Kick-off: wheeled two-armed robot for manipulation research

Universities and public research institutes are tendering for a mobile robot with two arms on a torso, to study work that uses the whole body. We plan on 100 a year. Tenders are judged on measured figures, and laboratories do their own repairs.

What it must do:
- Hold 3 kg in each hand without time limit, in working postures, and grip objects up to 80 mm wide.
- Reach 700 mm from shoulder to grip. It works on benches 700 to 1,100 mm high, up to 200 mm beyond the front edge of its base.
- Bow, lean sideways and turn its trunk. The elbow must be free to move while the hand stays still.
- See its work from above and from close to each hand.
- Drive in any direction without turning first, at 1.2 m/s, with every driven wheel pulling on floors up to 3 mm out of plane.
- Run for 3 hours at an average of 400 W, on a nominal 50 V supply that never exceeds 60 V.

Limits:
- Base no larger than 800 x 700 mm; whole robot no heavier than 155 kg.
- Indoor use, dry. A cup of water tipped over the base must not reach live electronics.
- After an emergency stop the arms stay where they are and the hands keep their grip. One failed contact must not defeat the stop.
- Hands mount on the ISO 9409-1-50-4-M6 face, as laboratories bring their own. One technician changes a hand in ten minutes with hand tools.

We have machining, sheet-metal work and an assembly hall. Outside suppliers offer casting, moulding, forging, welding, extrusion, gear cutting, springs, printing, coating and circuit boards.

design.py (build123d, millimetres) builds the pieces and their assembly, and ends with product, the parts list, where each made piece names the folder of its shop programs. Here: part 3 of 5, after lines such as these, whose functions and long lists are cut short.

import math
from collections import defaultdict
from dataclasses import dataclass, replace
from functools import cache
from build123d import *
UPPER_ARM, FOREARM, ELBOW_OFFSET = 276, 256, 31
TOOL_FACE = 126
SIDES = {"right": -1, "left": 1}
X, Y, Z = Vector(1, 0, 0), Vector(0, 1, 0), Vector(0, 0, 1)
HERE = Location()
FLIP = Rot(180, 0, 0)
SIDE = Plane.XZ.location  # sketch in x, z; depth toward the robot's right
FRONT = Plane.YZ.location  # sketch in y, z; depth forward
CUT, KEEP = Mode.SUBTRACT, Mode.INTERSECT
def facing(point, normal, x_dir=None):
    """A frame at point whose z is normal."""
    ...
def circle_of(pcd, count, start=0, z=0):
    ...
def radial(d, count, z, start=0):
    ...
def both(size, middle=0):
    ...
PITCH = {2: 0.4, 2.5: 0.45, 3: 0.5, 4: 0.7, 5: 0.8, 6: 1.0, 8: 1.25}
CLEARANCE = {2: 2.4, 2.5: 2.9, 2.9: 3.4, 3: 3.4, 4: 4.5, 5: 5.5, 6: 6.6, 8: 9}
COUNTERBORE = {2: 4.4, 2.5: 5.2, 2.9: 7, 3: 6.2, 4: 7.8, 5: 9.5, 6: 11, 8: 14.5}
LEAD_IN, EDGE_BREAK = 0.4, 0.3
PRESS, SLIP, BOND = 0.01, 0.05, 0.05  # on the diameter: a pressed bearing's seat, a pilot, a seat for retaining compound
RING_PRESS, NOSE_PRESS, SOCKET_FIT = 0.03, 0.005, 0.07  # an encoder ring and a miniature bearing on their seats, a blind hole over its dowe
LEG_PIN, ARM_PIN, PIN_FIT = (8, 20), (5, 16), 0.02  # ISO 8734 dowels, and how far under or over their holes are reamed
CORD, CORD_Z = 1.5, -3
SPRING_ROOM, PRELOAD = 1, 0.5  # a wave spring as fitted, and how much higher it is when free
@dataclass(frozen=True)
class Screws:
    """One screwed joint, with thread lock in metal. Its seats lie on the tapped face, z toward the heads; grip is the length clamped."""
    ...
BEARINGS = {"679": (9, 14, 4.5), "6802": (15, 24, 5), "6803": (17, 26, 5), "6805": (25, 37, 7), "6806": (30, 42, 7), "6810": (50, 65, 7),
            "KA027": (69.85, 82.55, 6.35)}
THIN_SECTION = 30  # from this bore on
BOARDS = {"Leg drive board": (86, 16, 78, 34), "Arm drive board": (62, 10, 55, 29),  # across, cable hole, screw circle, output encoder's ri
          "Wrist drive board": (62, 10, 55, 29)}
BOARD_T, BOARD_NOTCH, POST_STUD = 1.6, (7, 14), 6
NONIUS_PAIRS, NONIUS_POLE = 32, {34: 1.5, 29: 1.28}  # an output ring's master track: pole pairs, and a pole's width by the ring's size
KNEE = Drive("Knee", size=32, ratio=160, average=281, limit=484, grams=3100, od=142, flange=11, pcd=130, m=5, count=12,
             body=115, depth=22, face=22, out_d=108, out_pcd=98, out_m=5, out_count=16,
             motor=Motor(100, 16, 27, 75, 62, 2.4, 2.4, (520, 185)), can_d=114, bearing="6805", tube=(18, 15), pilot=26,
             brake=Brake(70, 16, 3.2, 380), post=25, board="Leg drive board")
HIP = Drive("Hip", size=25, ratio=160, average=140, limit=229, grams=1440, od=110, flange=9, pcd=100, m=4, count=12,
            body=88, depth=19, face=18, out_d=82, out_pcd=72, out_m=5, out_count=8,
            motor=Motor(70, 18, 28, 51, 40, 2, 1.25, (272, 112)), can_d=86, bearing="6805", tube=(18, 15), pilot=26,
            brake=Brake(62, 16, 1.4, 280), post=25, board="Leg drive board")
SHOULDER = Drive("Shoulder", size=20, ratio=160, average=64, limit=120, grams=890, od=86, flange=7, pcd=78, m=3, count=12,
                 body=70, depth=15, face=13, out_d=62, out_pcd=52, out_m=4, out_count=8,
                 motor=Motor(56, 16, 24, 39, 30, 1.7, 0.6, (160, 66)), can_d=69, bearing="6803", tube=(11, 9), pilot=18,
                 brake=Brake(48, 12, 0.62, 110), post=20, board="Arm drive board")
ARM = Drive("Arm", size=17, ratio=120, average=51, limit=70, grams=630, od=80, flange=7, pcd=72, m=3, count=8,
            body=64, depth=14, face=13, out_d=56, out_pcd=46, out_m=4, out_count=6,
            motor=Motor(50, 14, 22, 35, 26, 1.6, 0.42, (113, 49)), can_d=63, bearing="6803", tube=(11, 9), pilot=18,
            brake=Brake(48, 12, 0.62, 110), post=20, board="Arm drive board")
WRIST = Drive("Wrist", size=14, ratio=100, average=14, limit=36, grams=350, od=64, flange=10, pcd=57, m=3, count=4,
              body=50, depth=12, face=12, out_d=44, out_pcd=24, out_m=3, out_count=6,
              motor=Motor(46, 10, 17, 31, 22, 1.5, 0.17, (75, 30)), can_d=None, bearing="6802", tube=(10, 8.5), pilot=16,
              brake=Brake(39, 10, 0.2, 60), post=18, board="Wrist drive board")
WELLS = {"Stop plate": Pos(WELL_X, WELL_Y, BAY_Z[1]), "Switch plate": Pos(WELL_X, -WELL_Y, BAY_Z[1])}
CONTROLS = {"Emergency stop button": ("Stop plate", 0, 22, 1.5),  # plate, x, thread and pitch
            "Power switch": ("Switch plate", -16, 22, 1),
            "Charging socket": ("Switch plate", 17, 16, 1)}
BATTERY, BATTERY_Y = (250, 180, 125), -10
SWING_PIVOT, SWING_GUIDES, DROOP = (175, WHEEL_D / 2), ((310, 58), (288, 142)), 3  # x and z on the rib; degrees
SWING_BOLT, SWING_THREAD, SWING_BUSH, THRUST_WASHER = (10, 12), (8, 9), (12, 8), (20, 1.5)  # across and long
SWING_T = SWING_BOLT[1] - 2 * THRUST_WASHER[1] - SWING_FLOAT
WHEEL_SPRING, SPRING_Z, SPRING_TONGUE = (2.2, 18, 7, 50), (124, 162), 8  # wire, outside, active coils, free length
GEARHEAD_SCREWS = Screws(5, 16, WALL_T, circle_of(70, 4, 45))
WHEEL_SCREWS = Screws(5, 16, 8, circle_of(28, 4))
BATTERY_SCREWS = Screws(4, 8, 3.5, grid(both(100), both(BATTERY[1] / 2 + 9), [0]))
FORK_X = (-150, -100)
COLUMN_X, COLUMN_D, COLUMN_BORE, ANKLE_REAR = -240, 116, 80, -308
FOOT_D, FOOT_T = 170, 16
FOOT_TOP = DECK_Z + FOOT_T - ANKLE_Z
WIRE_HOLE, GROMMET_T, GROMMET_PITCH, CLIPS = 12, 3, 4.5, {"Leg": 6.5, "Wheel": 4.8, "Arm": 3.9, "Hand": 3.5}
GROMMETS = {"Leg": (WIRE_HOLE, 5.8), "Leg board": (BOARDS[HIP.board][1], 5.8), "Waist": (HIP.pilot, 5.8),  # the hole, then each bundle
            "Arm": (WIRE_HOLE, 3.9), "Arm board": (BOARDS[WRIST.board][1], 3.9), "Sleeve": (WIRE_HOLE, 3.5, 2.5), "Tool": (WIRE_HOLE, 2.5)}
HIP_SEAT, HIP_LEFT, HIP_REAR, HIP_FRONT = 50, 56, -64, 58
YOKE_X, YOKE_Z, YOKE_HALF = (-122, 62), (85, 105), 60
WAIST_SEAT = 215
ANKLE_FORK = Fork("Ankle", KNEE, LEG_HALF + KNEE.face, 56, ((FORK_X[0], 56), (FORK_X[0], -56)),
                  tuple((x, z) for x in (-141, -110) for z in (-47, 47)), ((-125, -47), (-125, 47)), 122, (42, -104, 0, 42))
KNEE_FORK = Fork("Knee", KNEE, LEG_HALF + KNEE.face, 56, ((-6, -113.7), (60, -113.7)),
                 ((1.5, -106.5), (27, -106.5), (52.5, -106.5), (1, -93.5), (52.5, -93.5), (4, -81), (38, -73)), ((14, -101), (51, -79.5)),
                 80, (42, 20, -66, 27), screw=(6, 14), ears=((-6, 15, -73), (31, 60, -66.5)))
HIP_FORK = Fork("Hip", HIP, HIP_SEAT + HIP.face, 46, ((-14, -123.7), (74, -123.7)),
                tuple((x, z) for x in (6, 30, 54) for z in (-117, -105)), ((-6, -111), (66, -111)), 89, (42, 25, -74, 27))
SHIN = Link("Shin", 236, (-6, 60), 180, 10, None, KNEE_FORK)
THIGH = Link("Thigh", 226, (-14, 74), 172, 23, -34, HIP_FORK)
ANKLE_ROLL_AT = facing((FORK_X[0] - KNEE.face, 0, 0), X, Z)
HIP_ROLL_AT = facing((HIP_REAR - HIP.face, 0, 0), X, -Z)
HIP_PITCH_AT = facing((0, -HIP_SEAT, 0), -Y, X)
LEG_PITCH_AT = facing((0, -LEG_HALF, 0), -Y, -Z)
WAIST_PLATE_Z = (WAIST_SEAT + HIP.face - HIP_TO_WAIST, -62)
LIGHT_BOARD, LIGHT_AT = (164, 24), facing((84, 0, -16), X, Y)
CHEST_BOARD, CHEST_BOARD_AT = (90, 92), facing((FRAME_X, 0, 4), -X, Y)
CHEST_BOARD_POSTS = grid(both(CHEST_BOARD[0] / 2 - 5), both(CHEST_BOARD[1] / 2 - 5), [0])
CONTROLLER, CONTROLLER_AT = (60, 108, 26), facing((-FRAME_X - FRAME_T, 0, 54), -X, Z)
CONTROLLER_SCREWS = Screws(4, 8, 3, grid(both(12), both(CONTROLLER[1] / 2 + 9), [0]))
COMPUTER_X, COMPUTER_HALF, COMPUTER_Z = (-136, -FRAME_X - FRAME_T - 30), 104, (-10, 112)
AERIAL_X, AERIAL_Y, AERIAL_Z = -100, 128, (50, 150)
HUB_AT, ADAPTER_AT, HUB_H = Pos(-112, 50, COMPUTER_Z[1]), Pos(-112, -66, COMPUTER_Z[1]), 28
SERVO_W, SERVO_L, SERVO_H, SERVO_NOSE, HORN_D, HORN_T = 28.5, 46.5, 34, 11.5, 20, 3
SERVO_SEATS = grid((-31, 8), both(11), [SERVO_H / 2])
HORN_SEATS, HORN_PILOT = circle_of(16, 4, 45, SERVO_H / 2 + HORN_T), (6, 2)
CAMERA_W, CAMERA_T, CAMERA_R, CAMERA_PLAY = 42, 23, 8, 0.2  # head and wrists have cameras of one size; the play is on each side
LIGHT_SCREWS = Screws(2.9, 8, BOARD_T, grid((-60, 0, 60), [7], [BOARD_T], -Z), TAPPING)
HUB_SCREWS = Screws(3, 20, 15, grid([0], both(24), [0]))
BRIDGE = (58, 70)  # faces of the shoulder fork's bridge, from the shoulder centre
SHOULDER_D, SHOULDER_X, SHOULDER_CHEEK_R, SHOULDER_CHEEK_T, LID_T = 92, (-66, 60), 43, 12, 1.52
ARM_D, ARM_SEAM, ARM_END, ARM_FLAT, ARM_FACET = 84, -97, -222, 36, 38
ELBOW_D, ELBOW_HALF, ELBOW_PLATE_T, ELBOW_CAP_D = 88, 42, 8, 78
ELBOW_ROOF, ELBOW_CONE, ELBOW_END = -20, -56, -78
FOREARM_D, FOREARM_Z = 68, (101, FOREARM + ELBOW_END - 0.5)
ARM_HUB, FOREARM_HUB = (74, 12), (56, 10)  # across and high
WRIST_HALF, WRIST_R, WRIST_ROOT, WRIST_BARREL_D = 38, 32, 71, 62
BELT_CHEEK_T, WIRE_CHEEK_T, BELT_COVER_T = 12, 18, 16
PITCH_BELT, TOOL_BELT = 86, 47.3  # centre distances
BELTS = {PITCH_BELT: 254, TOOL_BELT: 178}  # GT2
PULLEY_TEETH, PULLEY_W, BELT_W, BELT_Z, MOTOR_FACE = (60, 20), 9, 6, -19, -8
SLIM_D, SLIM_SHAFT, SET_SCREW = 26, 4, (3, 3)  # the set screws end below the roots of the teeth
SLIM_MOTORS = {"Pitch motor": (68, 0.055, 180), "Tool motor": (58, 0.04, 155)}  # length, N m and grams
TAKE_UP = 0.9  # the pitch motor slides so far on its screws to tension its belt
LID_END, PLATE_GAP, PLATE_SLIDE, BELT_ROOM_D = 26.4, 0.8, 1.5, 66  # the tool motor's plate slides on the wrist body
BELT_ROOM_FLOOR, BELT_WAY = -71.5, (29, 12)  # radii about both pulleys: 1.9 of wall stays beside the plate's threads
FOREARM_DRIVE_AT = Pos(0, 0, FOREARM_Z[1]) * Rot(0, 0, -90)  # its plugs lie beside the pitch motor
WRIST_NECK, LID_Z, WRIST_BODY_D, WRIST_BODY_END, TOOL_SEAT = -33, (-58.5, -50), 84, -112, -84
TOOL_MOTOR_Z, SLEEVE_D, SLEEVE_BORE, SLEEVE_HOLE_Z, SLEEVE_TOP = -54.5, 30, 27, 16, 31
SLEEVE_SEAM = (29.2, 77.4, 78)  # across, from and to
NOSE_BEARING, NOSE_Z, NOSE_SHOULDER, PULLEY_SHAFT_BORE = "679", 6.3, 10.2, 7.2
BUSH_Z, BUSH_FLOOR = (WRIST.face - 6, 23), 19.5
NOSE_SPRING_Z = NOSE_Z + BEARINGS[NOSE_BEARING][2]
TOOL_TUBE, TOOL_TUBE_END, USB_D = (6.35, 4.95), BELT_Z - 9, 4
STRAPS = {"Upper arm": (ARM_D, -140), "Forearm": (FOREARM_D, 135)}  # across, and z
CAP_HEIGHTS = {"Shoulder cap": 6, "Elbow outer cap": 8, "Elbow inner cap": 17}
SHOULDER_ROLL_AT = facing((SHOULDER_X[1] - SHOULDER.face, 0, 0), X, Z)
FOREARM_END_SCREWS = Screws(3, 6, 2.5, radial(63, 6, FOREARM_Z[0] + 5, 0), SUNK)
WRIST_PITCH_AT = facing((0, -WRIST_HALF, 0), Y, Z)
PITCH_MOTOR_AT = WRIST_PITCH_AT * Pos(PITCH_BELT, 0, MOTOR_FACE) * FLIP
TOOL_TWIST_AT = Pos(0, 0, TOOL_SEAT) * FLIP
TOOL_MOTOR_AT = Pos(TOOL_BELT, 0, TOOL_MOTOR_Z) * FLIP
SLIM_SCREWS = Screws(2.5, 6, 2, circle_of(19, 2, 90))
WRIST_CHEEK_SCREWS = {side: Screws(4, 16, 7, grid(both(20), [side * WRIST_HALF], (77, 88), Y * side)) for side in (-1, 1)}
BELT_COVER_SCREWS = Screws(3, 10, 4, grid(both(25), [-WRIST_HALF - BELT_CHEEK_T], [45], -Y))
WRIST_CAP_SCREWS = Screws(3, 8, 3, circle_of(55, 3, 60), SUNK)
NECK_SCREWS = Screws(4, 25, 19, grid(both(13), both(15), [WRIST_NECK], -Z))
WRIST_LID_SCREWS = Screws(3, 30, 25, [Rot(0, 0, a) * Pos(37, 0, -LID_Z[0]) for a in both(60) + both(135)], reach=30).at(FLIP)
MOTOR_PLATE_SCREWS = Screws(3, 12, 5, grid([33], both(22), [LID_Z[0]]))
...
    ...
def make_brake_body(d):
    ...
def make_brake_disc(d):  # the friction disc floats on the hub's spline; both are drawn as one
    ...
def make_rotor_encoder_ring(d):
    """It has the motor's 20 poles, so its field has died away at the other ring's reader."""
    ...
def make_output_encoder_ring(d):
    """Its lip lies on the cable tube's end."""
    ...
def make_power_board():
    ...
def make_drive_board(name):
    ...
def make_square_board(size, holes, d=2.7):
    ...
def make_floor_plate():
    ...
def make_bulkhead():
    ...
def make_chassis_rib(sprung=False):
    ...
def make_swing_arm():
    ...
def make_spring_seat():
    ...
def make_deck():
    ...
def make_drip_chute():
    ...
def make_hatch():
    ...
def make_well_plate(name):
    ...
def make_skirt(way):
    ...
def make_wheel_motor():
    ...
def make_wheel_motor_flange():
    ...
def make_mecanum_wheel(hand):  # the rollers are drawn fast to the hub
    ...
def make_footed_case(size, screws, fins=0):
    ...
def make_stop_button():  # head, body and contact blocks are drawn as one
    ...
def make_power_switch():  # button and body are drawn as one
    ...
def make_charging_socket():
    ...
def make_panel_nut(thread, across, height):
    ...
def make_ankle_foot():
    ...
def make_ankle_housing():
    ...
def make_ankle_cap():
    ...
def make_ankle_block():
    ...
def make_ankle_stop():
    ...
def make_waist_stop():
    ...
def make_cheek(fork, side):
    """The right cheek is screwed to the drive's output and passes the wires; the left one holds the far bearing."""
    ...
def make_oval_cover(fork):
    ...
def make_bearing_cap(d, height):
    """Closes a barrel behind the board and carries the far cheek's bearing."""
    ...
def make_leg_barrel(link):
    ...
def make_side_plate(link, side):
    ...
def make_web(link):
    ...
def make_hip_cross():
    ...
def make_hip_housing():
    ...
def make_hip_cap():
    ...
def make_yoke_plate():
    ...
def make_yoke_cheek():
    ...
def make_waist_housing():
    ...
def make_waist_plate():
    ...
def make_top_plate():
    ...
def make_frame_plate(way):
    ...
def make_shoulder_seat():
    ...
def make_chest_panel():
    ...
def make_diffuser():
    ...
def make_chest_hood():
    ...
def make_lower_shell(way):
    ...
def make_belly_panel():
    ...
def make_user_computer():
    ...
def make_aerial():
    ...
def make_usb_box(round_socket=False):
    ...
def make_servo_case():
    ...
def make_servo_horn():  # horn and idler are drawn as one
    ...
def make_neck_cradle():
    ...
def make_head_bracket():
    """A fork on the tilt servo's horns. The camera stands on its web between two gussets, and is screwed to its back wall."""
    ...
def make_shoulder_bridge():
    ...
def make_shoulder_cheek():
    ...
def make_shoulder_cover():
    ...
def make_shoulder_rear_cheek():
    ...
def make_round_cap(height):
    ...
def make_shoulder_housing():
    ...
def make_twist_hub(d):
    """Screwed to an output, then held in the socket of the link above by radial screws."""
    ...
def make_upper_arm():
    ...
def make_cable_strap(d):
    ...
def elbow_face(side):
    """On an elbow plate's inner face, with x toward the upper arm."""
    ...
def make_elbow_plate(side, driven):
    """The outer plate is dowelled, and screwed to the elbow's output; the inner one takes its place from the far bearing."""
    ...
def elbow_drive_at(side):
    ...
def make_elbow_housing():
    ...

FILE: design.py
def make_forearm():
    """It is the twist motor's housing too; z = 0 is the reducer's seat."""
    end = FOREARM_Z[0] - FOREARM_Z[1]
    with BuildPart() as arm:
        turned((0, -WRIST.depth), (WRIST.body, -WRIST.depth), (WRIST.body, 0, LEAD_IN), (FOREARM_D, 0, 0.5), (FOREARM_D, end, 0.5),
               (63, end, LEAD_IN), (63, WRIST.rear_z), (0, WRIST.rear_z))
        motor_room(WRIST)
        bore(WRIST.body, -WRIST.depth - 0.4, -WRIST.depth)
        tapped(WRIST.flange_screws)
        clearance(FOREARM_END_SCREWS.at(FOREARM_DRIVE_AT.inverse()))
    return arm.part


def make_wrist_block():
    top = FOREARM_Z[0]
    with BuildPart() as root:
        r = FOREARM_D / 2
        slab(wrap((0, 0, r), (26, WRIST_HALF), (-26, WRIST_HALF), (0, 0, r), (-26, -WRIST_HALF), (26, -WRIST_HALF)), WRIST_ROOT, top)
        turned((55, top), (63 - SLIP, top), (63 - SLIP, top + 9, LEAD_IN), (55, top + 9, 2.4))
        bore(SLIM_D + TAKE_UP, *both(WRIST_HALF), SIDE * Pos(0, PITCH_BELT))
        bore(55, WRIST_ROOT + 4, top)
        tapped(FOREARM_END_SCREWS, 5)
        for screws in WRIST_CHEEK_SCREWS.values():
            tapped(screws)
    return root.part


def wrist_outline():
    top = FOREARM_Z[0] - 1
    return wrap((0, 0, WRIST_R), (WRIST_R - 20, top - 18, 18), (20 - WRIST_R, top - 18, 18))


def motor_mount(at):
    bore(9, 0, 5, at)
    clearance(replace(SLIM_SCREWS, m=3).at(at), 3)  # a size up, for the take-up


def make_belt_cheek():
    with BuildPart() as cheek:
        slab(wrist_outline(), WRIST_HALF, WRIST_HALF + BELT_CHEEK_T, SIDE)
        seat(WRIST.body, BELT_CHEEK_T, WRIST_PITCH_AT)
        slab(oblong(both(19), (31, 68), 6), WRIST_HALF + 4, WRIST_HALF + BELT_CHEEK_T, SIDE, CUT)
        seat(SLIM_D + TAKE_UP, -MOTOR_FACE, WRIST_PITCH_AT * Pos(PITCH_BELT, 0))
        motor_mount(PITCH_MOTOR_AT)
        tapped(WRIST.flange_screws.at(WRIST_PITCH_AT))
        clearance(WRIST_CHEEK_SCREWS[-1], 5)
        tapped(BELT_COVER_SCREWS)
    return cheek.part


def make_belt_cover():
    y = WRIST_HALF + BELT_CHEEK_T
    with BuildPart() as cover:
        slab(wrist_outline(), y, y + BELT_COVER_T, SIDE)
        chamfer(rim(cover, Axis.Y, 0), 2.5)
        for room in (wrap((0, 0, 29.5), (22, 33, 6), (-22, 33, 6)), oblong(both(20), (0, 70)),
                     wrap((-22, 57, 6), (22, 57, 6), (11.5, 82, 16.2), (-11.5, 82, 16.2))):
            slab(room, y, y + BELT_COVER_T - 2.5, SIDE, CUT)
        clearance(BELT_COVER_SCREWS, BELT_COVER_T)
    return cover.part


def make_wire_cheek():
    outer = WRIST_HALF + WIRE_CHEEK_T
    with BuildPart() as cheek:
        slab(wrist_outline(), -WRIST_HALF - 13, -WRIST_HALF, SIDE)
        rod(2 * WRIST_R - 1, -outer, -WRIST_HALF, SIDE)
        spigot(BEARINGS["6806"][0], 1, 7, SIDE * Pos(0, 0, -WRIST_HALF))
        bore(22, -outer, 0, SIDE)
        bore(48, -outer, -WRIST_HALF - 4, SIDE)
        slab(wrap((0, 22, 5), (0, PITCH_BELT + 2, 10)), -WRIST_HALF - 11, -WRIST_HALF, SIDE, CUT)  # wire way
        slab(oblong(both(22), (31, 68), 6), -WRIST_HALF - 11, -WRIST_HALF, SIDE, CUT)
        clearance(WRIST_CHEEK_SCREWS[1], 6)
        tapped(WRIST_CAP_SCREWS.at(facing((0, outer, 0), Y, Z)))
    return cheek.part


def make_wrist_cap():
    with BuildPart() as cap:
        turned((0, 0), (2 * WRIST_R - 1, 0), (2 * WRIST_R - 1, 3, 0.5), (0, 3))
        clearance(WRIST_CAP_SCREWS)
    return cap.part


def make_wrist_barrel():
    face = WRIST_PITCH_AT * Pos(0, 0, WRIST.face)
    with BuildPart() as barrel:
        slab(wrap((0, 0, WRIST_BARREL_D / 2), (-20, WRIST_NECK), (20, WRIST_NECK)), 1 - WRIST_HALF, WRIST_HALF - WRIST.face, SIDE)
        bore(39, 6.5, 70, face)
        seat(BEARINGS["6806"][1], 7.3, facing((0, WRIST_HALF - 1, 0), Y))
        seat(WRIST.pilot, 7, face * FLIP)
        bore(WIRE_HOLE, WRIST_NECK, 0)
        bore(11, *both(40), FRONT * Pos(0, 13))  # to the tool motor
        bore(6.5, 0, 70, *(face * at for k, at in enumerate(circle_of(51, 20, -126)[:15]) if k not in (3, 4, 10, 11)))  # to lighten it
        clearance(WRIST.output_screws(12, 6.5).at(face))
        tapped(NECK_SCREWS)
    return barrel.part


def wrist_plan():
    return wrap((0, 0, WRIST_BODY_D / 2), (TOOL_BELT, 0, SLEEVE_D / 2 + 2))


def make_wrist_lid():
    with BuildPart() as lid:
        slab(wrist_plan(), *LID_Z)
        chamfer(rim(lid, Axis.Z), 1.2)
        ring(BELT_ROOM_D - SLIP, BELT_ROOM_D - 5, LID_Z[0] - 1.5, LID_Z[0])  # centres the wrist body
        block((LID_END, WRIST_BODY_D), both(50), both(20, LID_Z[0]), CUT)
        slab(outline([(-50, LID_Z[0] - 1), (-33, LID_Z[1]), (-50, LID_Z[1])]), *both(50), SIDE, CUT)  # clears the forearm
        slab(oblong(both(20), both(25), 10), LID_Z[1], WRIST_NECK)
        bore(28, LID_Z[0], WRIST_NECK)
        clearance(NECK_SCREWS, 7)
        tapped(WRIST_LID_SCREWS)
    return lid.part


def make_motor_plate():
    with BuildPart() as plate:
        slab(wrist_plan(), *LID_Z)
        chamfer(rim(plate, Axis.Z), 1.2)
        block((-WRIST_BODY_D, LID_END + PLATE_GAP), both(50), LID_Z, CUT)
        bore(SLEEVE_D, TOOL_MOTOR_Z, LID_Z[1], Pos(TOOL_BELT, 0))
        bore(9, 0, 5, TOOL_MOTOR_AT)
        clearance(SLIM_SCREWS.at(TOOL_MOTOR_AT), 3)
        for at in MOTOR_PLATE_SCREWS.seats:
            for width, floor in ((CLEARANCE[3], 0), (COUNTERBORE[3], MOTOR_PLATE_SCREWS.grip)):
                slab(wrap(*((x, 0, width / 2) for x in (-PLATE_GAP, PLATE_SLIDE))), floor, 10, Pos(at.position), CUT)
    return plate.part


def make_wrist_body():
    with BuildPart() as body:
        slab(wrist_plan(), -74, LID_Z[0])
        turned((0, -74), (WRIST_BODY_D - 1, -74), (WRIST_BODY_D - 1, WRIST_BODY_END, 3), (0, WRIST_BODY_END))
        bore(BELT_ROOM_D, BELT_ROOM_FLOOR, LID_Z[0])
        slab(wrap(*((x, 0, r) for x, r in zip((0, TOOL_BELT), BELT_WAY))), BELT_ROOM_FLOOR, LID_Z[0], mode=CUT)
        tapped(MOTOR_PLATE_SCREWS)
        tapped(PORT_SCREW, 9)
        bore(12, 0, 2, *PORT_SCREW.seats)
        bore(66, WRIST_BODY_END, TOOL_SEAT)
        bore(5.5, WRIST_BODY_END + 5, LID_Z[0], *(at for k, at in enumerate(circle_of(74.5, 24, 75)[:15]) if k not in (4, 10)))  # to lighten it
        seat(WRIST.body, 14, TOOL_TWIST_AT)
        tapped(WRIST.flange_screws.at(TOOL_TWIST_AT))
        clearance(WRIST_LID_SCREWS, 30)
    return body.part


def make_motor_sleeve():
    length = SLEEVE_TOP - TOOL_MOTOR_Z
    with BuildPart() as sleeve:
        turned((SLEEVE_BORE, 0), (SLEEVE_D - BOND, 0, LEAD_IN), (SLEEVE_D - BOND, length), (SLEEVE_BORE, length, LEAD_IN))
        bore(WIRE_HOLE, -SLEEVE_D, 0, FRONT * Pos(0, SLEEVE_HOLE_Z - TOOL_MOTOR_Z))
        ring(SLEEVE_D, *SLEEVE_SEAM, mode=CUT)
    return sleeve.part


def make_sleeve_plug():
    ribs = [(SLEEVE_BORE + over, z) for top in (-4, -2) for over, z in ((-1, top - 2), (0.1, top - 0.8), (0.1, top), (-1, top))]
    with BuildPart() as cap:
        turned((0, 0), (SLEEVE_BORE - 3.5, 0), (SLEEVE_BORE - 3.5, -6), *dict.fromkeys(ribs), (SLEEVE_BORE - 1, 0), (SLEEVE_D, 0), (SLEEVE_D, 2, 1), (0, 2))
    return cap.part


def make_slim_motor(length):
    with BuildPart() as case:
        turned((0, -length), (SLIM_D, -length, 0.5), (SLIM_D, 0, 0.5), (SLIM_SHAFT + 0.1, 0), (SLIM_SHAFT + 0.1, -20), (0, -20))
        tapped(SLIM_SCREWS, 5)
    return case.part


def make_slim_motor_shaft():
    with BuildPart() as shaft:
        rod(SLIM_SHAFT, -19.9, 15)
        flat(SLIM_SHAFT, 5, 15)
    return shaft.part


def pulley_d(teeth):
    """Over the teeth of a GT2 pulley."""
    return round(2 * teeth / math.pi - 0.51, 2)


def make_pulley(teeth, shaft):  # teeth left off
    """The large one guides the belt; the small one has no flanges, so that it slides into the belt."""
    d, half = pulley_d(teeth), PULLEY_W / 2
    with BuildPart() as pulley:
        ring(d, shaft + 0.02, -half, half)
        if teeth == max(PULLEY_TEETH):
            for z in both(half - 0.5):
                ring(d + 3, d - 1, *both(0.5, z))
        bore(SET_SCREW[0], 0, d, FRONT)
    return pulley.part


def make_belt(centres):
    with BuildPart() as belt:
        for grow, mode in ((0.8, Mode.ADD), (0.02, CUT)):
            slab(wrap(*((x, 0, pulley_d(n) / 2 + grow) for x, n in zip((0, centres), PULLEY_TEETH))), *both(BELT_W / 2), mode=mode)
    return belt.part


def make_pulley_shaft():
    d, hollow, end = WRIST.shaft - 0.02, PULLEY_SHAFT_BORE, BELT_Z - PULLEY_W / 2
    journal, tip = BEARINGS[NOSE_BEARING][0] + NOSE_PRESS, NOSE_SPRING_Z
    with BuildPart() as shaft:
        turned((hollow, tip), (journal, tip, 0.3), (journal, NOSE_Z), (NOSE_SHOULDER, NOSE_Z), (NOSE_SHOULDER, 0), *shaft_nose(WRIST)[1:],
               (18, WRIST.front_z), (18, end + PULLEY_W), (d, end + PULLEY_W), (d, end, LEAD_IN), (hollow, end))
        flat(WRIST.shaft - 1, WRIST.cam_z + 1, 0)
        flat(WRIST.shaft, end, end + PULLEY_W)
    return shaft.part


def make_pilot_bush():
    """Bonded in the output's recess. From below: the seat of bearing and wave spring, that of the cable tube, that of a grommet."""
    (foot, top), race, floor = BUSH_Z, BEARINGS[NOSE_BEARING][1], NOSE_SPRING_Z + SPRING_ROOM
    od, tube = WRIST.pilot - PIN_FIT, TOOL_TUBE[0] + BOND
    with BuildPart() as bush:
        turned((race, foot, 0.3), (od, foot, 0.3), (od, top, LEAD_IN), (WIRE_HOLE, top, LEAD_IN), (WIRE_HOLE, BUSH_FLOOR), (tube, BUSH_FLOOR),
               (tube, floor), (race, floor))
    return bush.part


def make_tool_flange():
    """ISO 9409-1-50-4-M6."""
    top = TOOL_SEAT - WRIST.face
    with BuildPart() as flange:
        turned((WRIST.pilot, top, LEAD_IN), (40, top, LEAD_IN), (40, top - 12), (63, top - 12, LEAD_IN), (63, -TOOL_FACE, 0.5),
               (31.5, -TOOL_FACE, LEAD_IN), (31.5, top - 6.5), (WRIST.pilot, top - 6.5))
        clearance(WRIST.output_screws(12, 6.5).at(Pos(0, 0, top) * FLIP))
        tapped(SENSOR_SCREWS)
        bore(6.01, -TOOL_FACE, 8 - TOOL_FACE, Pos(25, 0))  # 6 H7
        bore(8.5, 5 - TOOL_FACE, top - 12, *(at for k, at in enumerate(circle_of(51, 16)) if k and k % 4 != 2))  # to lighten it
    return flange.part


# ================================================================ gripper
def make_force_sensor():
    with BuildPart() as sensor:
        turned((0, 3 - TOOL_FACE), (31.45, 3 - TOOL_FACE, LEAD_IN), (31.45, -TOOL_FACE), (SENSOR_D, -TOOL_FACE, 1), (SENSOR_D, SENSOR_END, 1),
               (0, SENSOR_END))
        ring(SENSOR_D, SENSOR_D - 2, SENSOR_END + 6, SENSOR_END + 7, mode=CUT)
        rod(5.96, -TOOL_FACE, 5 - TOOL_FACE, Pos(25, 0))
        clearance(SENSOR_SCREWS, 10)
        tapped(PALM_SCREWS, 9)
    return sensor.part


def make_gripper_hub():
    across, end = PALM_HUB[0] - SLIP, SENSOR_END - PALM_HUB[1]
    with BuildPart() as hub:
        turned((PALM_BORE, SENSOR_END, LEAD_IN), (across, SENSOR_END, LEAD_IN), (across, end, LEAD_IN), (PALM_BORE, end, LEAD_IN))
        clearance(PALM_SCREWS, PALM_HUB[1])
        tapped(GRIPPER_SCREWS)
    return hub.part


def make_gripper_base():
    with BuildPart() as base:
        turned((0, SENSOR_END), (PALM_D, SENSOR_END, 1), (PALM_D, PALM_END), (0, PALM_END))
        block((-40, -35), both(20), (PALM_END, SENSOR_END), CUT)  # seat of the camera bracket
        block((-40, 0), both(15), (PALM_END, PALM_END + 4.5), CUT)
        bore(PALM_BORE, PALM_END, SENSOR_END)
        seat(*PALM_HUB, Pos(0, 0, SENSOR_END))
        clearance(GRIPPER_SCREWS)
        tapped(Screws(3, POST_STUD, 0, PALM_POSTS))
        tapped(BRACKET_SCREWS)
    return base.part


def make_gripper_cover():
    with BuildPart() as cover:
        for within, mode in ((0, Mode.ADD), (2, CUT)):
            loft([Pos(0, 0, z) * oblong(both(length / 2 - within), both(width / 2 - within), 4 - within)
                  for z, (length, width) in COVER_ROWS.items()], ruled=True, mode=mode)
        block(both(60), both(RAIL_Y + 10.4), (RACK_TOP, RAIL_PLATE_Z[0] + 0.5), CUT)  # the rails run out at both ends
        for side in (-1, 1):  # ribs that the rail plate holds against the base
            block(both(12), (side * 24, side * 30.5), (RAIL_PLATE_Z[1], PALM_END))
    return cover.part

def make_rail_plate():
    low, top = RAIL_PLATE_Z
    with BuildPart() as plate:
        slab(oblong(both(RAIL_PLATE[0] / 2), both(RAIL_PLATE[1] / 2), 3), low - FENCE, top)
        block(both(50), both(RAIL_Y + RAIL_W / 2), (low - FENCE, low), CUT)
        for x in both(20):  # the fences leave room for the countersinks
            block(both(10.5, x), both(50), (low - FENCE, low), CUT)
        block((-34, 10), both(SERVO_W / 2 + 2), (top, top + FENCE))
        block(both(50), both(SERVO_W / 2 + 0.06), (top, top + FENCE), CUT)
        bore(HORN_D + 1, *RAIL_PLATE_Z)
        clearance(GRIP_SERVO_SCREWS, 3)
        clearance(RAIL_PLATE_SCREWS)
        tapped(RAIL_SCREWS.at(HERE, Rot(0, 0, 180)), 6)
    return plate.part


def make_rail():
    with BuildPart() as rail:
        block(RAIL_X, both(RAIL_W / 2, RAIL_Y), (RAIL_PLATE_Z[0] - RAIL_T, RAIL_PLATE_Z[0]))
        for y in both(RAIL_W / 2, RAIL_Y):
            block(RAIL_X, both(0.8, y), both(1, RAIL_PLATE_Z[0] - 4), CUT)  # ball tracks
        clearance(RAIL_SCREWS, 4)
        tapped(RAIL_STOP, RAIL_T)
    return rail.part


def make_carriage():
    xs = both(CARRIAGE_L / 2, CARRIAGE_X)
    with BuildPart() as carriage:
        block(xs, both(10, RAIL_Y), (RACK_TOP, RAIL_PLATE_Z[0] - 2))
        block(xs, both(4.55, RAIL_Y), (RAIL_PLATE_Z[0] - 6.55, RAIL_PLATE_Z[0]), CUT)
        for y in both(4.5, RAIL_Y):
            block(xs, both(0.75, y), both(0.95, RAIL_PLATE_Z[0] - 4))
        tapped(FINGER_SCREWS, 3.4)
    return carriage.part


def make_pinion():
    pitch_r = MODULE * PINION_TEETH / 2
    base_r, root_r = pitch_r * math.cos(math.radians(20)), pitch_r - 1.25 * MODULE

    def flank(r, side):
        roll, at_pitch = math.acos(min(base_r / r, 1)), math.radians(20)
        angle = (math.pi * MODULE / 2 - BACKLASH) / (2 * pitch_r) + math.tan(at_pitch) - at_pitch - math.tan(roll) + roll
        return r * math.cos(angle), side * r * math.sin(angle)

    with BuildPart() as pinion:
        with BuildSketch(Plane.XY.offset(RACK_TOP - RACK_T)):
            Circle(root_r)
            radii = (root_r - 0.2, base_r, *(pitch_r + MODULE * share for share in (-0.25, 0, 0.5, 1)))
            with PolarLocations(0, PINION_TEETH):
                Polygon(*[flank(r, -1) for r in radii], *[flank(r, 1) for r in reversed(radii)], align=None)
        extrude(amount=PINION_W)
        neck, horn, (pilot, height) = RACK_TOP - RACK_T + PINION_W, RAIL_PLATE_Z[1] - HORN_T, HORN_PILOT
        turned((0, neck), (PINION_NECK, neck), (PINION_NECK, horn - PINION_SCREWS.grip), (HORN_D, horn - PINION_SCREWS.grip), (HORN_D, horn),
               (pilot - PIN_FIT, horn), (pilot - PIN_FIT, horn + height, LEAD_IN), (0, horn + height))
        clearance(PINION_SCREWS)
    return pinion.part


def make_jaw_rack(toothed=True):
    line, pitch, slope = MODULE * PINION_TEETH / 2, math.pi * MODULE, math.tan(math.radians(20))
    half = pitch / 4 + BACKLASH / 2
    with BuildPart() as rack:
        block(RACK_X, (line - MODULE, RAIL_Y + 10.5), (RACK_TOP - RACK_T, RACK_TOP))
        slab(oblong((RACK_X[0] - 10, CARRIAGE_X - 13), (12, RAIL_Y + 20), 5), RACK_TOP - RACK_T, RACK_TOP, mode=CUT)
        block(RACK_X, (RAIL_Y - 13, RAIL_Y - 10), (RACK_TOP, RACK_TOP + FENCE))  # lies against the carriage's datum side
        clearance(FINGER_SCREWS)
        if toothed:
            with BuildSketch(Plane.XY.offset(RACK_TOP)):
                with Locations(*[((k + 0.5) * pitch, line) for k in range(*RACK_TEETH)]):
                    Polygon(*mirrored([(half + MODULE * slope, -MODULE), (half - 1.25 * MODULE * slope, 1.25 * MODULE)]), align=None)
            extrude(amount=-RACK_T, mode=CUT)
    return rack.part


def make_finger():
    top = RACK_TOP - RACK_T
    rows = ((top, 22, 15), (top - 16, 24, 15), (top - 22, 20, 14), (FINGER_TIP, 9, 10))  # z, thickness, half width
    with BuildPart() as finger:
        loft([Pos(0, 0, z) * oblong((STROKE + PAD[0], STROKE + t), both(half), 2) for z, t, half in rows], ruled=True)
        heel, near, far = CARRIAGE_X - 13, 8, RAIL_Y + 12
        slab(outline([(heel, near), (STROKE + 18, near), (STROKE + 18, 16), (STROKE + 4, far), (heel, far)], 2), top - FINGER_FOOT, top)
        block((STROKE, STROKE + 25), (-16, 0.5 - near), (top - FINGER_FOOT - 0.5, top), CUT)  # the other finger's foot passes here
        block((STROKE, STROKE + 25), (-16, MODULE * (PINION_TEETH / 2 + 1) + FINGER_RELIEF), (top - FINGER_RELIEF, top), CUT)
        clearance(FINGER_SCREWS, 6)
    return finger.part


def make_finger_pad():
    with BuildPart() as pad:
        slab(oblong(both(PAD[1] / 2), both(PAD[2] / 2, GRIP_Z), 2), STROKE, STROKE + PAD[0], FRONT)
    return pad.part


def make_camera_bracket():
    near, far = ((CAMERA_AT * Pos(x, 0, 0)).position for x in (22, -6))
    up = Plane(CAMERA_AT).z_dir * CAMERA_SCREWS.grip
    section = [(-35, -163), (-35, SENSOR_END + 1), *((p.X, p.Z) for p in (near + up, far + up, far, near)), (-43, -163)]
    with BuildPart() as bracket:
        slab(outline(section), *both(15), SIDE)
        clearance(BRACKET_SCREWS, 70)
        clearance(CAMERA_SCREWS.at(CAMERA_AT))
    return bracket.part


def make_camera():
    with BuildPart() as camera:
        slab(oblong(both(CAMERA_W / 2), both(CAMERA_W / 2), CAMERA_R), -CAMERA_T, 0)
        chamfer(rim(camera, Axis.Z, 0), 1.5)
        bore(9, -CAMERA_T, 1 - CAMERA_T, Pos(0, -9), Pos(0, 9))
        tapped(CAMERA_SCREWS, 5)
    return camera.part


# ================================================================ list of pieces
ALU, STEEL = "aluminium 6061-T6", "alloy steel 42CrMo4"
SILVER, BLACK = "#c9cacc anodised aluminium", "#1d1e20 anodised aluminium"
PIECES, SHAPES = {}, {}


def made(name, material, finish, make, *sizes):
    PIECES[name] = {"folder": name.lower().replace(" ", "_"), "material": material, "finish": finish}
    SHAPES[name] = make, sizes


def bought(name, sold_as, material, finish, grams, make, *sizes, **more):
    PIECES[name] = {"bought": sold_as, "material": material, "finish": finish, "grams": grams, **more}
    SHAPES[name] = make, sizes


def standard(name, sold_as, make, *sizes):
    PIECES[name] = {"bought": sold_as}
    SHAPES[name] = make, sizes
    return name


def threads(screws, depth, male=False, pitch=None):
    return [{"male": male, "d": screws.m, "pitch": pitch or PITCH[screws.m], "from": xyz(s.position),
             "to": xyz((s * Pos(0, 0, -depth)).position)} for s in screws.seats]


def xyz(vector):
    return [round(c, 5) for c in vector]


def shape_of(name):
    make, sizes = SHAPES[name]
    return make(*sizes)


for d in (KNEE, HIP, SHOULDER, ARM, WRIST):
    reducer = (f"strain wave reducer, short high-torque hollow unit {d.size}, {d.ratio} to 1, average {d.average} N m, peak {d.limit} N m, sealed, "
               "crossed roller output, ground bore H7, faces within 0.05")
    motor = f"frameless torque motor {d.motor.od} x {d.motor.stack}, bore {d.motor.bore}, {d.motor.torque} N m, 48 V"
    brake = f"slim spring-applied brake {d.brake.torque} N m, 48 V, bore {d.shaft - 1} with a flat"
    bought(f"{d.name} reducer housing", reducer, "alloy steel", "bright steel" if d is WRIST else "blackened steel", 0.65 * d.grams,
           make_reducer_housing, d, threads=threads(d.can_screws, thread_depth(d.can_screws)) if d.can_d else [])
    bought(f"{d.name} reducer output", reducer, "bearing steel", "bright steel", 0.25 * d.grams, make_reducer_output, d,
           threads=threads(d.output_screws(0, 0).at(Pos(0, 0, d.face)), 2.5 * d.out_m))
    bought(f"{d.name} wave generator", reducer, "alloy steel", "bright steel", 0.1 * d.grams, make_wave_generator, d)
    bought(f"{d.name} reducer seal", reducer, "nitrile rubber", "black rubber", 1, make_reducer_seal, d)
    bought(f"{d.name} stator", motor, "laminated silicon steel", "copper", d.motor.grams[0], make_stator, d)
    bought(f"{d.name} rotor", motor, "steel ring with neodymium magnets", "nickel", d.motor.grams[1], make_rotor, d)
    bought(f"Rotor encoder ring {d.shaft}", f"magnetic encoder ring, 20 neodymium poles on its face, on a hub, ground bore {d.shaft - 2} H7", "steel",
           "dark grey plastic", 24, make_rotor_encoder_ring, d)
    tracks = f"two nonius tracks, {NONIUS_PAIRS} pole pairs, pole width {NONIUS_POLE[BOARDS[d.board][3]]}"
    bought(f"Output encoder ring {d.shaft}", f"absolute magnetic encoder ring, {tracks}, on a hub, ground bore {d.tube[0]} H7", "steel",
           "dark grey plastic", 10, make_output_encoder_ring, d)
    bought(f"Brake body {d.brake.od}", brake, "steel", "zinc steel", 0.85 * d.brake.grams, make_brake_body, d)
    bought(f"Brake disc {d.brake.od}", brake, "steel", "blackened steel", 0.15 * d.brake.grams, make_brake_disc, d)
    made(f"{d.name} rotor shaft", STEEL, "blackened steel", make_rotor_shaft, d)
    made(f"{d.name} cable tube", ALU, "aluminium", make_cable_tube, d)
    if d.can_d:
        made(f"{d.name} motor housing", ALU, "aluminium", make_motor_housing, d)
for size in (KNEE.bearing, ARM.bearing, WRIST.bearing, NOSE_BEARING):
    bought(f"Wave spring {size}", f"wave spring washer for bearing {size}", "spring steel", "blackened steel",
           0.06 if size == NOSE_BEARING else BEARINGS[size][1] / 100, make_wave_spring, size, flexible=True)
for size, (bore_d, od, width) in BEARINGS.items():
    for race in ("outer", "inner"):
        if size == NOSE_BEARING:
            bought(f"Bearing {size} {race} ring", f"miniature ball bearing {size}-2Z, {bore_d} x {od} x {width}, radial", "bearing steel",
                   "bright steel", 1.1, make_bearing_ring, size, race == "outer")
        elif bore_d < THIN_SECTION:
            standard(f"Bearing {size} {race} ring", f"BEARING {size}", make_bearing_ring, size, race == "outer")
        else:
            bought(f"Bearing {size} {race} ring", f"thin section bearing {bore_d} x {od} x {width}, radial", "bearing steel", "bright steel",
                   round((od ** 2 - bore_d ** 2) * width / 450), make_bearing_ring, size, race == "outer")
for m, length in ((2.5, 10), (2.5, 18), (2.5, 20), (2.5, 25), (2.5, 40), (3, 30), (4, 30)):
    bought(f"Standoff M{m}x{length}", f"hexagon standoff M{m} x {length}, male and female, length within 0.05", "brass", "brass", round(m * m * length / 50, 1),
           make_standoff, m, length, threads=threads(Screws(m, 0, 0, [HERE]), POST_STUD, True) + threads(Screws(m, 0, 0, [Pos(0, 0, length)]), 7))
for across, length in (LEG_PIN, ARM_PIN):
    bought(f"Dowel {across}x{length}", f"hardened dowel pin {across} m6 x {length}, steel, ISO 8734", "hardened steel, 60 HRC", "ground steel",
           round(across ** 2 * length / 162, 1), make_dowel, across, length)
for name in BOARDS:
    made(name, "FR4", "green", make_drive_board, name)
made("Power board", "FR4", "green", make_power_board)
made("Chest board", "FR4", "green", make_square_board, CHEST_BOARD, CHEST_BOARD_POSTS)
made("Light board", "FR4", "green", make_square_board, LIGHT_BOARD, LIGHT_SCREWS.seats, 3.2)

made("Floor plate", ALU, "aluminium", make_floor_plate)
made("Bulkhead", ALU, "aluminium", make_bulkhead)
made("Chassis rib", ALU, "aluminium", make_chassis_rib)
made("Rear wheel rib", ALU, "aluminium", make_chassis_rib, True)
made("Swing arm", ALU, "aluminium", make_swing_arm)
made("Spring seat", ALU, "aluminium", make_spring_seat)
made("Wheel spring", "spring steel", "bright steel", make_sleeve, WHEEL_SPRING[1], WHEEL_SPRING[1] - 2 * WHEEL_SPRING[0], SPRING_Z[1] - SPRING_Z[0])
bought("Shoulder screw", "shoulder screw {} f9 x {}, thread M{} x {}, 12.9, ground".format(*SWING_BOLT, *SWING_THREAD), "alloy steel", "blackened steel", 21,
       make_shoulder_screw, threads=threads(Screws(SWING_THREAD[0], 0, 0, [HERE]), SWING_THREAD[1], True))
bought("Swing bush", "plain bearing bush, steel and PTFE, {} x {} x {}".format(SWING_BOLT[0], *SWING_BUSH), "steel", "bright steel", 2.2,
       make_sleeve, SWING_BUSH[0], SWING_BOLT[0] + 0.03, SWING_BUSH[1])
bought("Thrust washer", "plain thrust washer {} x {} x {}".format(SWING_BOLT[0], *THRUST_WASHER), "POM", "black plastic", 0.4,
       make_sleeve, THRUST_WASHER[0], SWING_BOLT[0] + 0.2, THRUST_WASHER[1])
made("Deck", ALU, "#1b1b1c paint", make_deck)
made("Drip chute", "PA12", "black plastic", make_drip_chute)
made("Hatch", "steel DC01", "#1b1b1c paint", make_hatch)
for name in WELLS:
    made(name, "steel DC01", "#1b1b1c paint", make_well_plate, name)
made("Front skirt", "steel DC01", "#1b1b1c paint", make_skirt, 1)
made("Rear skirt", "steel DC01", "#1b1b1c paint", make_skirt, -1)
WHEEL_MOTOR = "servo gear motor 48 V 200 W, planetary gearbox 12 to 1, with brake, encoder, and CAN driver with a safe stop input (SS1)"
bought("Wheel motor", WHEEL_MOTOR, "aluminium", "black paint", 2100, make_wheel_motor, threads=threads(GEARHEAD_SCREWS, 10))
bought("Wheel motor flange", WHEEL_MOTOR, "steel", "bright steel", 400, make_wheel_motor_flange, threads=threads(WHEEL_SCREWS, 10))
for hand, side in SIDES.items():
    bought(f"Mecanum wheel {hand}", f"mecanum wheel 152, {hand} hand, 75 kg", "aluminium", "dark grey plastic", 1500, make_mecanum_wheel, side)
bought("Battery", "lithium battery 50.4 V 35 Ah, 1764 Wh, 98 cells 21700 in a metal case, with BMS protection, 30 A fuse, thermistor, precharge, switch input "
       "and one-way charge port", "aluminium", "#28467a paint", 12600, make_footed_case, BATTERY, BATTERY_SCREWS)
bought("Motion computer", "fanless computer 48 V 15 W, input to 60 V, with four terminated CAN FD ports and Ethernet", "aluminium", "dark grey paint", 260,
       make_footed_case, CONTROLLER, CONTROLLER_SCREWS, 4)
for name, sold_as, material, finish, grams, make, way, nut in (
        ("Emergency stop button", "low-profile emergency stop switch 22 mm, 40 mm head 28 high, twist release, 2 NC", "PA6", "red plastic", 56, make_stop_button, HERE, (27, 6)),
        ("Power switch", "latching push switch 22, 60 V 2 A", "stainless steel", "chrome", 35, make_power_switch, HERE, (25, 3)),
        ("Charging socket", "GX aviation connector, 16 mm panel socket, 2 pins, 125 V, 7 A", "zinc alloy", "nickel", 12, make_charging_socket, FLIP, (18, 2))):
    _, _, thread, pitch = CONTROLS[name]
    bought(name, sold_as, material, finish, grams, make, threads=threads(Screws(thread, 0, 0, [way]), 11.5, True, pitch))
    bought(f"{name} nut", f"panel nut M{thread} x {pitch}", "brass", "nickel", nut[1] ** 2 / 4, make_panel_nut, thread, *nut,
           threads=threads(Screws(thread, 0, 0, [HERE]), nut[1], pitch=pitch))

made("Ankle foot", ALU, BLACK, make_ankle_foot)
made("Ankle housing", ALU, BLACK, make_ankle_housing)
made("Ankle cap", "PA12", "#1d1e20 paint", make_ankle_cap)
made("Ankle block", ALU, SILVER, make_ankle_block)
made("Ankle stop", STEEL, "blackened steel", make_ankle_stop)
made("Waist stop", STEEL, "blackened steel", make_waist_stop)
for fork in (ANKLE_FORK, KNEE_FORK, HIP_FORK):
    made(f"{fork.name} cover", ALU, SILVER, make_oval_cover, fork)
    for hand, side in SIDES.items():
        made(f"{fork.name} cheek {hand}", ALU, SILVER, make_cheek, fork, side)
for link in (SHIN, THIGH):
    made(f"{link.name} barrel", ALU, SILVER, make_leg_barrel, link)
    made(f"{link.name} web", ALU, SILVER, make_web, link)
    for hand, side in SIDES.items():
        made(f"{link.name} plate {hand}", ALU, SILVER, make_side_plate, link, side)
made("Knee bearing cap", ALU, BLACK, make_bearing_cap, KNEE, KNEE.face)
made("Hip bearing cap", ALU, BLACK, make_bearing_cap, HIP, HIP_FORK.half - HIP_LEFT)
made("Hip cross", ALU, BLACK, make_hip_cross)
made("Hip housing", ALU, BLACK, make_hip_housing)
made("Hip cap", ALU, BLACK, make_hip_cap)
made("Yoke plate", ALU, BLACK, make_yoke_plate)
made("Yoke cheek", ALU, BLACK, make_yoke_cheek)
made("Waist housing", ALU, BLACK, make_waist_housing)

made("Waist plate", ALU, "aluminium", make_waist_plate)
made("Top plate", ALU, "aluminium", make_top_plate)
made("Front frame plate", ALU, "aluminium", make_frame_plate, 1)
made("Rear frame plate", ALU, "aluminium", make_frame_plate, -1)
made("Shoulder seat", ALU, BLACK, make_shoulder_seat)
made("Chest panel", "PA12", "#b4b5b6 paint", make_chest_panel)
made("Chest hood", "PA12", "#b4b5b6 paint", make_chest_hood)
made("Belly panel", "PA12", "#b4b5b6 paint", make_belly_panel)
made("Belly shell", "PA12", "#1b1b1c paint", make_lower_shell, 1)
made("Back shell", "PA12", "#1b1b1c paint", make_lower_shell, -1)
made("Light diffuser", "resin", "#8ff0f0 plastic", make_diffuser)
made("Neck cradle", ALU, BLACK, make_neck_cradle)
made("Head bracket", ALU, BLACK, make_head_bracket)
bought("Head camera", "stereo depth camera 42 x 42 x 23, black, 5 V 2 W, USB 3 with a screw-lock socket at its side", "aluminium", BLACK, 60, make_camera,
       threads=threads(CAMERA_SCREWS, 5))
AERIAL_SOCKETS = Screws(6, 0, 0, [facing((AERIAL_X, side * COMPUTER_HALF, AERIAL_Z[0]), Y * side, Z) for side in (-1, 1)])
bought("User computer", "fanless GPU computer 48 V 60 W, input to 60 V, with Ethernet, USB and Wi-Fi", "aluminium", "#77787a paint", 1900, make_user_computer,
       threads=threads(HUB_SCREWS.at(HUB_AT, ADAPTER_AT), 7) + threads(AERIAL_SOCKETS, 7, pitch=0.7))
bought("Aerial", "Wi-Fi rod aerial, angled, screw-on", "plastic", "black plastic", 18, make_aerial, threads=threads(Screws(6, 0, 0, [HERE]), 6, True, 0.7))
bought("USB hub", "USB 3 hub, two ports", "plastic", "black plastic", 45, make_usb_box)
bought("Network adapter", "USB to Ethernet adapter with a round socket", "plastic", "#55575a plastic", 55, make_usb_box, True)
SERVO = "CAN bus servo 28.5 x 46.5 x 34, 12 V, 4 N m stall, multi-turn, with encoder and switchable terminator"
bought("Servo case", SERVO, "aluminium", "black plastic", 72, make_servo_case, threads=threads(Screws(2.5, 0, 0, SERVO_SEATS).at(HERE, FLIP), 5))
bought("Servo horn", SERVO, "aluminium", "black plastic", 12, make_servo_horn, threads=threads(Screws(2, 0, 0, HORN_SEATS).at(HERE, FLIP), HORN_T - 0.2))

made("Shoulder bridge", ALU, BLACK, make_shoulder_bridge)
made("Shoulder cheek", ALU, BLACK, make_shoulder_cheek)
made("Shoulder rear cheek", ALU, BLACK, make_shoulder_rear_cheek)
made("Shoulder cover", "aluminium 5052-H32", BLACK, make_shoulder_cover)
made("Shoulder housing", ALU, BLACK, make_shoulder_housing)
made("Upper arm hub", ALU, "aluminium", make_twist_hub, ARM)
made("Upper arm", ALU, SILVER, make_upper_arm)
for hand, side in SIDES.items():
    made(f"Elbow outer plate {hand}", ALU, BLACK, make_elbow_plate, side, True)
    made(f"Elbow inner plate {hand}", ALU, BLACK, make_elbow_plate, -side, False)
for name, height in CAP_HEIGHTS.items():
    made(name, ALU, SILVER if "Elbow" in name else BLACK, make_round_cap, height)
made("Elbow housing", ALU, SILVER, make_elbow_housing)
made("Forearm hub", ALU, "aluminium", make_twist_hub, WRIST)
made("Forearm", ALU, SILVER, make_forearm)
made("Wrist block", ALU, SILVER, make_wrist_block)
made("Belt cheek", ALU, SILVER, make_belt_cheek)
made("Belt cover", ALU, SILVER, make_belt_cover)
made("Wire cheek", ALU, SILVER, make_wire_cheek)
made("Wrist cap", ALU, SILVER, make_wrist_cap)
made("Wrist barrel", ALU, SILVER, make_wrist_barrel)
made("Wrist lid", ALU, BLACK, make_wrist_lid)
made("Motor plate", ALU, BLACK, make_motor_plate)
made("Wrist body", ALU, BLACK, make_wrist_body)
made("Motor sleeve", ALU, BLACK, make_motor_sleeve)
bought("Sleeve plug", "ribbed end plug for tube 30 x 1.5, 6 deep", "polyethylene", "black plastic", 2, make_sleeve_plug)  # ribs drawn squeezed
made("Pulley shaft", STEEL, "blackened steel", make_pulley_shaft)
made("Pilot bush", STEEL, "blackened steel", make_pilot_bush)
made("Tool cable tube", ALU, "aluminium", make_sleeve, *TOOL_TUBE, BUSH_FLOOR - TOOL_TUBE_END)
made("Tool flange", ALU, SILVER, make_tool_flange)

for name, (length, torque, grams) in SLIM_MOTORS.items():
    motor = (f"brushless servo motor {SLIM_D} x {length}, 48 V, {torque} N m, 18000 rpm, with spring-applied brake 0.06 N m, "
             "battery-less multi-turn absolute encoder, and CAN driver with safe torque off")
    bought(name, motor, "steel", "black paint", grams, make_slim_motor, length, threads=threads(SLIM_SCREWS, 5))
    bought(f"{name} shaft", motor, "steel", "bright steel", 3.5, make_slim_motor_shaft)
for teeth, bore_d in zip(PULLEY_TEETH, (WRIST.shaft, SLIM_SHAFT)):
    bought(f"Pulley {teeth}", f"timing pulley GT2, {teeth} teeth, bore {bore_d}", "aluminium", "aluminium", teeth / 6, make_pulley, teeth, bore_d,
           threads=threads(Screws(SET_SCREW[0], 0, 0, radial(pulley_d(teeth), 1, 0)), (pulley_d(teeth) - bore_d) / 2))
standard("Set screw", "ISO4026 M{}x{}".format(*SET_SCREW), make_set_screw, *SET_SCREW)
for centres, length in BELTS.items():
    bought(f"Belt {length}", f"timing belt GT2, {BELT_W} wide, {length} long", "rubber", "black rubber", 2, make_belt, centres)
for name, (across, _) in STRAPS.items():
    bought(f"{name} strap", f"hook-and-loop cable strap, 12 wide, for {across}", "fabric", "black fabric", 4, make_cable_strap, across)

bought("Force sensor", "six-axis force and torque sensor 66 x 20, 12 V, CAN in and out", "aluminium", "aluminium", 170, make_force_sensor,
       threads=threads(PALM_SCREWS, 9))
made("Gripper hub", ALU, "aluminium", make_gripper_hub)
made("Gripper base", ALU, BLACK, make_gripper_base)
made("Gripper cover", "PA12", "#b5382c paint", make_gripper_cover)
made("Rail plate", ALU, BLACK, make_rail_plate)
made("Pinion", STEEL, "blackened steel", make_pinion)
made("Jaw rack", "steel C45", "blackened steel", make_jaw_rack)
made("Finger", "PA12", "black plastic", make_finger)
made("Camera bracket", "PA12", "#8a8c8e plastic", make_camera_bracket)
bought("Finger pad", "self-adhesive rubber pad {2} x {1} x {0}".format(*PAD), "nitrile rubber", "black rubber", 0.8, make_finger_pad)
RAIL = f"profile rail and carriage miniature 9, long, {RAIL_X[1] - RAIL_X[0]} long, 2.55 kN, end hole tapped"
bought("Finger rail", RAIL, "steel", "bright steel", 37, make_rail, threads=threads(RAIL_STOP, RAIL_T))
bought("Finger carriage", RAIL, "steel", "bright steel", 26, make_carriage, threads=threads(FINGER_SCREWS, 3.4))
bought("Wrist camera", "stereo depth camera 42 x 42 x 23, USB", "aluminium", "aluminium", 60, make_camera, threads=threads(CAMERA_SCREWS, 5))
for name, bundle in CLIPS.items():
    bought(f"{name} wire clip", f"self-adhesive cable clip {bundle}", "PA66", "black plastic", 0.2, make_wire_clip, bundle)
for name, (hole, *bundles) in GROMMETS.items():
    bought(f"{name} grommet", f"split rubber grommet {hole + 1} x {' and '.join(map(str, bundles))}", "rubber", "black rubber",
           round(hole ** 2 / 300, 1), make_grommet, hole, *bundles)
made("Wire bridge", "aluminium 5052-H32", "aluminium", make_wire_bridge)


# ================================================================ fits that the drawings hold closer
TOLERANCES = defaultdict(lambda: {"general": "ISO 2768-mK", "features": []})


def held(piece, size, d, *places, **more):
    TOLERANCES[piece]["features"] += [{"at": xyz(at.position), "d": d, "size": size, "ra": 1.6, **more} for at in places]


def spaced(piece, datum, band, *faces):
    """Faces held within band, plus or minus, of their place from the face that the piece seats on. Each is given by a point on it."""
    TOLERANCES[piece]["datums"] = [xyz(datum)]
    TOLERANCES[piece]["features"] += [{"at": xyz(face), "place": band} for face in faces]


def pinned(piece, pin, fit, height, feet, zone=0.02):
    held(piece, "JS7", pin[0] + fit, *(at * Pos(0, 0, height) for at in feet), position=zone)


for d in (KNEE, HIP, SHOULDER, ARM, WRIST):
    shaft, can = f"{d.name} rotor shaft", f"{d.name} motor housing" if d.can_d else "Forearm"
    for piece in [shaft] + ["Pulley shaft"] * (d is WRIST):
        held(piece, "js6", d.shaft + PRESS, Pos(0, 0, d.front_z + 2), ra=0.8)
        held(piece, "js7", d.shaft - 1 - BOND, Pos(0, 0, -2))
    held(shaft, "js6", d.shaft + PRESS, Pos(0, 0, d.wall_z - 3), ra=0.8)
    held(shaft, "js7", d.motor.bore - BOND, Pos(0, 0, d.stator_z))
    held(shaft, "js7", d.shaft - 1 - BOND, Pos(0, 0, d.hub_z + 3))
    held(shaft, "js6", d.shaft - 2 + RING_PRESS, Pos(0, 0, d.hub_z - 1))
    held(can, "H7", BEARINGS[d.bearing][1], Pos(0, 0, d.wall_z - 3))
    held(can, "JS7", d.motor.od + BOND, Pos(0, 0, d.stator_z))
    held(f"{d.name} cable tube", "js6", d.tube[0] + RING_PRESS, Pos(0, 0, d.tube_end + 1))
    held(f"{d.name} cable tube", "js7", d.pilot - SLIP, Pos(0, 0, d.face - 2))
    # At worst, with 0.05 each for reducer, standoffs and rings: the output's ring runs 0.42 +-0.23 from its reader and 0.7 +-0.37
    # from the rotor's ring, and the wave spring is pressed by 0.15 to 0.6.
    spaced(f"{d.name} cable tube", (d.pilot / 2 - 1.5, 0, d.face - 6), 0.05, (d.tube[1] / 2 + 0.3, 0, d.tube_end))
    spaced(can, ((d.can_d + d.motor.od) / 4, 0, -d.depth) if d.can_d else (d.pcd / 2, 0, 0), 0.03, (0, BEARINGS[d.bearing][1] / 2 + 2, d.rear_z))
    spaced(shaft, (d.shaft / 2 + 0.7, 0, d.front_z), 0.03, (d.shaft / 2 + 0.7, 0, d.wall_z - 1))
    spaced(shaft, (d.shaft / 2 + 0.7, 0, d.front_z), 0.05, (0, d.shaft / 2 - 0.75, d.hub_z))
held("Pulley shaft", "js6", BEARINGS[NOSE_BEARING][0] + NOSE_PRESS, Pos(0, 0, NOSE_Z + 2), ra=0.8)
held("Pilot bush", "js6", WRIST.pilot - PIN_FIT, Pos(0, 0, WRIST.face))
held("Pilot bush", "H7", BEARINGS[NOSE_BEARING][1], Pos(0, 0, NOSE_Z + 2))
held("Pilot bush", "H7", TOOL_TUBE[0] + BOND, Pos(0, 0, BUSH_FLOOR - 3))
spaced("Pilot bush", (WRIST.pilot / 2 - 0.5, 0, BUSH_Z[0]), 0.05, (TOOL_TUBE[0] / 2 + 2, 0, NOSE_SPRING_Z + SPRING_ROOM))
spaced("Pulley shaft", (WRIST.shaft / 2 + 0.7, 0, WRIST.front_z), 0.05, (NOSE_SHOULDER / 2 - 0.3, 0, NOSE_Z))
spaced("Swing arm", (SWING_PIVOT[0] + 20, -SWING_T / 2, SWING_PIVOT[1]), 0.05, (SWING_PIVOT[0] + 20, SWING_T / 2, SWING_PIVOT[1]))
held("Pulley shaft", "js7", WRIST.shaft - 0.02, Pos(0, 0, BELT_Z))
for piece, d, at in (("Ankle housing", KNEE, ANKLE_ROLL_AT), ("Shin barrel", KNEE, LEG_PITCH_AT), ("Thigh barrel", KNEE, LEG_PITCH_AT),
                     ("Hip cross", HIP, HIP_PITCH_AT), ("Hip housing", HIP, HIP_ROLL_AT), ("Waist housing", HIP, Pos(0, 0, WAIST_SEAT)),
                     ("Shoulder seat", SHOULDER, HERE), ("Shoulder housing", SHOULDER, SHOULDER_ROLL_AT), ("Upper arm", ARM, Pos(0, 0, ARM_SEAM)),
                     ("Elbow housing", ARM, elbow_drive_at(1)), ("Forearm", WRIST, HERE), ("Belt cheek", WRIST, WRIST_PITCH_AT),
                     ("Wrist body", WRIST, TOOL_TWIST_AT)):
    held(piece, "H8", d.body, at * Pos(0, 0, CORD_Z))
for piece, d, at in (("Ankle block", KNEE, Pos(FORK_X[0] + 2, 0)), ("Hip cross", HIP, Pos(HIP_REAR + 2, 0)), ("Waist plate", HIP, Pos(0, 0, WAIST_PLATE_Z[0] + 2)),
                     ("Shoulder bridge", SHOULDER, Pos(0, BRIDGE[1] - 2)), ("Shoulder cheek", SHOULDER, Pos(SHOULDER_X[1] + 2, 0)),
                     ("Upper arm hub", ARM, Pos(0, 0, 2)), ("Forearm hub", WRIST, Pos(0, 0, 2)), ("Wrist barrel", WRIST, WRIST_PITCH_AT * Pos(0, 0, WRIST.face + 2)),
                     ("Tool flange", WRIST, TOOL_TWIST_AT * Pos(0, 0, WRIST.face + 2)),
                     *((f"Elbow outer plate {hand}", ARM, elbow_face(side) * Pos(0, 0, 1)) for hand, side in SIDES.items())):
    held(piece, "H8", d.pilot, at)
for piece, across, at in (("Yoke cheek", BEARINGS["6806"][1], Pos(YOKE_X[1] + 3, 0)), ("Wrist barrel", BEARINGS["6806"][1], Pos(0, WRIST_HALF - 4)),
                          ("Shoulder housing", BEARINGS["KA027"][1] + BOND, Pos(SHOULDER_X[0] + 4, 0)),
                          *(("Elbow housing", BEARINGS["KA027"][1] + BOND, Pos(0, y)) for y in both(ELBOW_HALF - 4)),
                          ("Shoulder housing", ARM_HUB[0], Pos(0, 0, ARM_SEAM + ARM.face + 1)),
                          ("Elbow housing", FOREARM_HUB[0], Pos(-ELBOW_OFFSET, 0, ELBOW_END + WRIST.face + 1)), ("Tool flange", 31.5, Pos(0, 0, 3 - TOOL_FACE))):
    held(piece, "H7", across, at)
for piece, size, at in (("Knee bearing cap", "6810", Pos(0, 0, KNEE.face + 3)), ("Hip bearing cap", "6810", Pos(0, 0, HIP_FORK.half - HIP_LEFT + 3)),
                        ("Hip cross", "6806", Pos(YOKE_X[1] + 3, 0)), ("Wire cheek", "6806", Pos(0, WRIST_HALF - 4)),
                        ("Shoulder rear cheek", "KA027", Pos(SHOULDER_X[0] + 4, 0)),
                        *((f"Elbow inner plate {hand}", "KA027", elbow_face(-side) * Pos(0, 0, -4)) for hand, side in SIDES.items())):
    held(piece, "js7", BEARINGS[size][0] - BOND, at)
for piece, (across, _) in (("Upper arm hub", ARM_HUB), ("Forearm hub", FOREARM_HUB)):
    held(piece, "js7", across - SLIP, Pos(0, 0, 2))
for inner, outer, across, at, socket_at in (
        ("Ankle foot", "Ankle housing", COLUMN_BORE, Pos(0, 0, FOOT_T + 1), Pos(COLUMN_X, 0, FOOT_TOP + 1)),
        ("Wrist block", "Forearm", 63, Pos(0, 0, FOREARM_Z[0] + 2), Pos(0, 0, FOREARM_Z[0] - FOREARM_Z[1] + 2)),
        ("Motor sleeve", "Motor plate", SLEEVE_D, Pos(0, 0, 2), Pos(TOOL_BELT, 0, TOOL_MOTOR_Z + 2)),
        ("Gripper hub", "Gripper base", PALM_HUB[0], Pos(0, 0, SENSOR_END - 2), Pos(0, 0, SENSOR_END - 2))):
    held(inner, "js7", across - SLIP, at)
    held(outer, "H8", across, socket_at)
# Across a fork, root, barrel, cap and seat are held to 0.05 each, as is the reducer: the far bearing keeps 0.25 of its 0.5 of float.
for d, height in ((KNEE, KNEE.face), (HIP, HIP_FORK.half - HIP_LEFT)):
    held(f"{d.name} bearing cap", "js7", d.body - SLIP, Pos(0, 0, -1.5))
    spaced(f"{d.name} bearing cap", (d.pcd / 2, 0, 0), 0.05, (BEARINGS["6810"][0] / 2 + 0.7, 0, height))
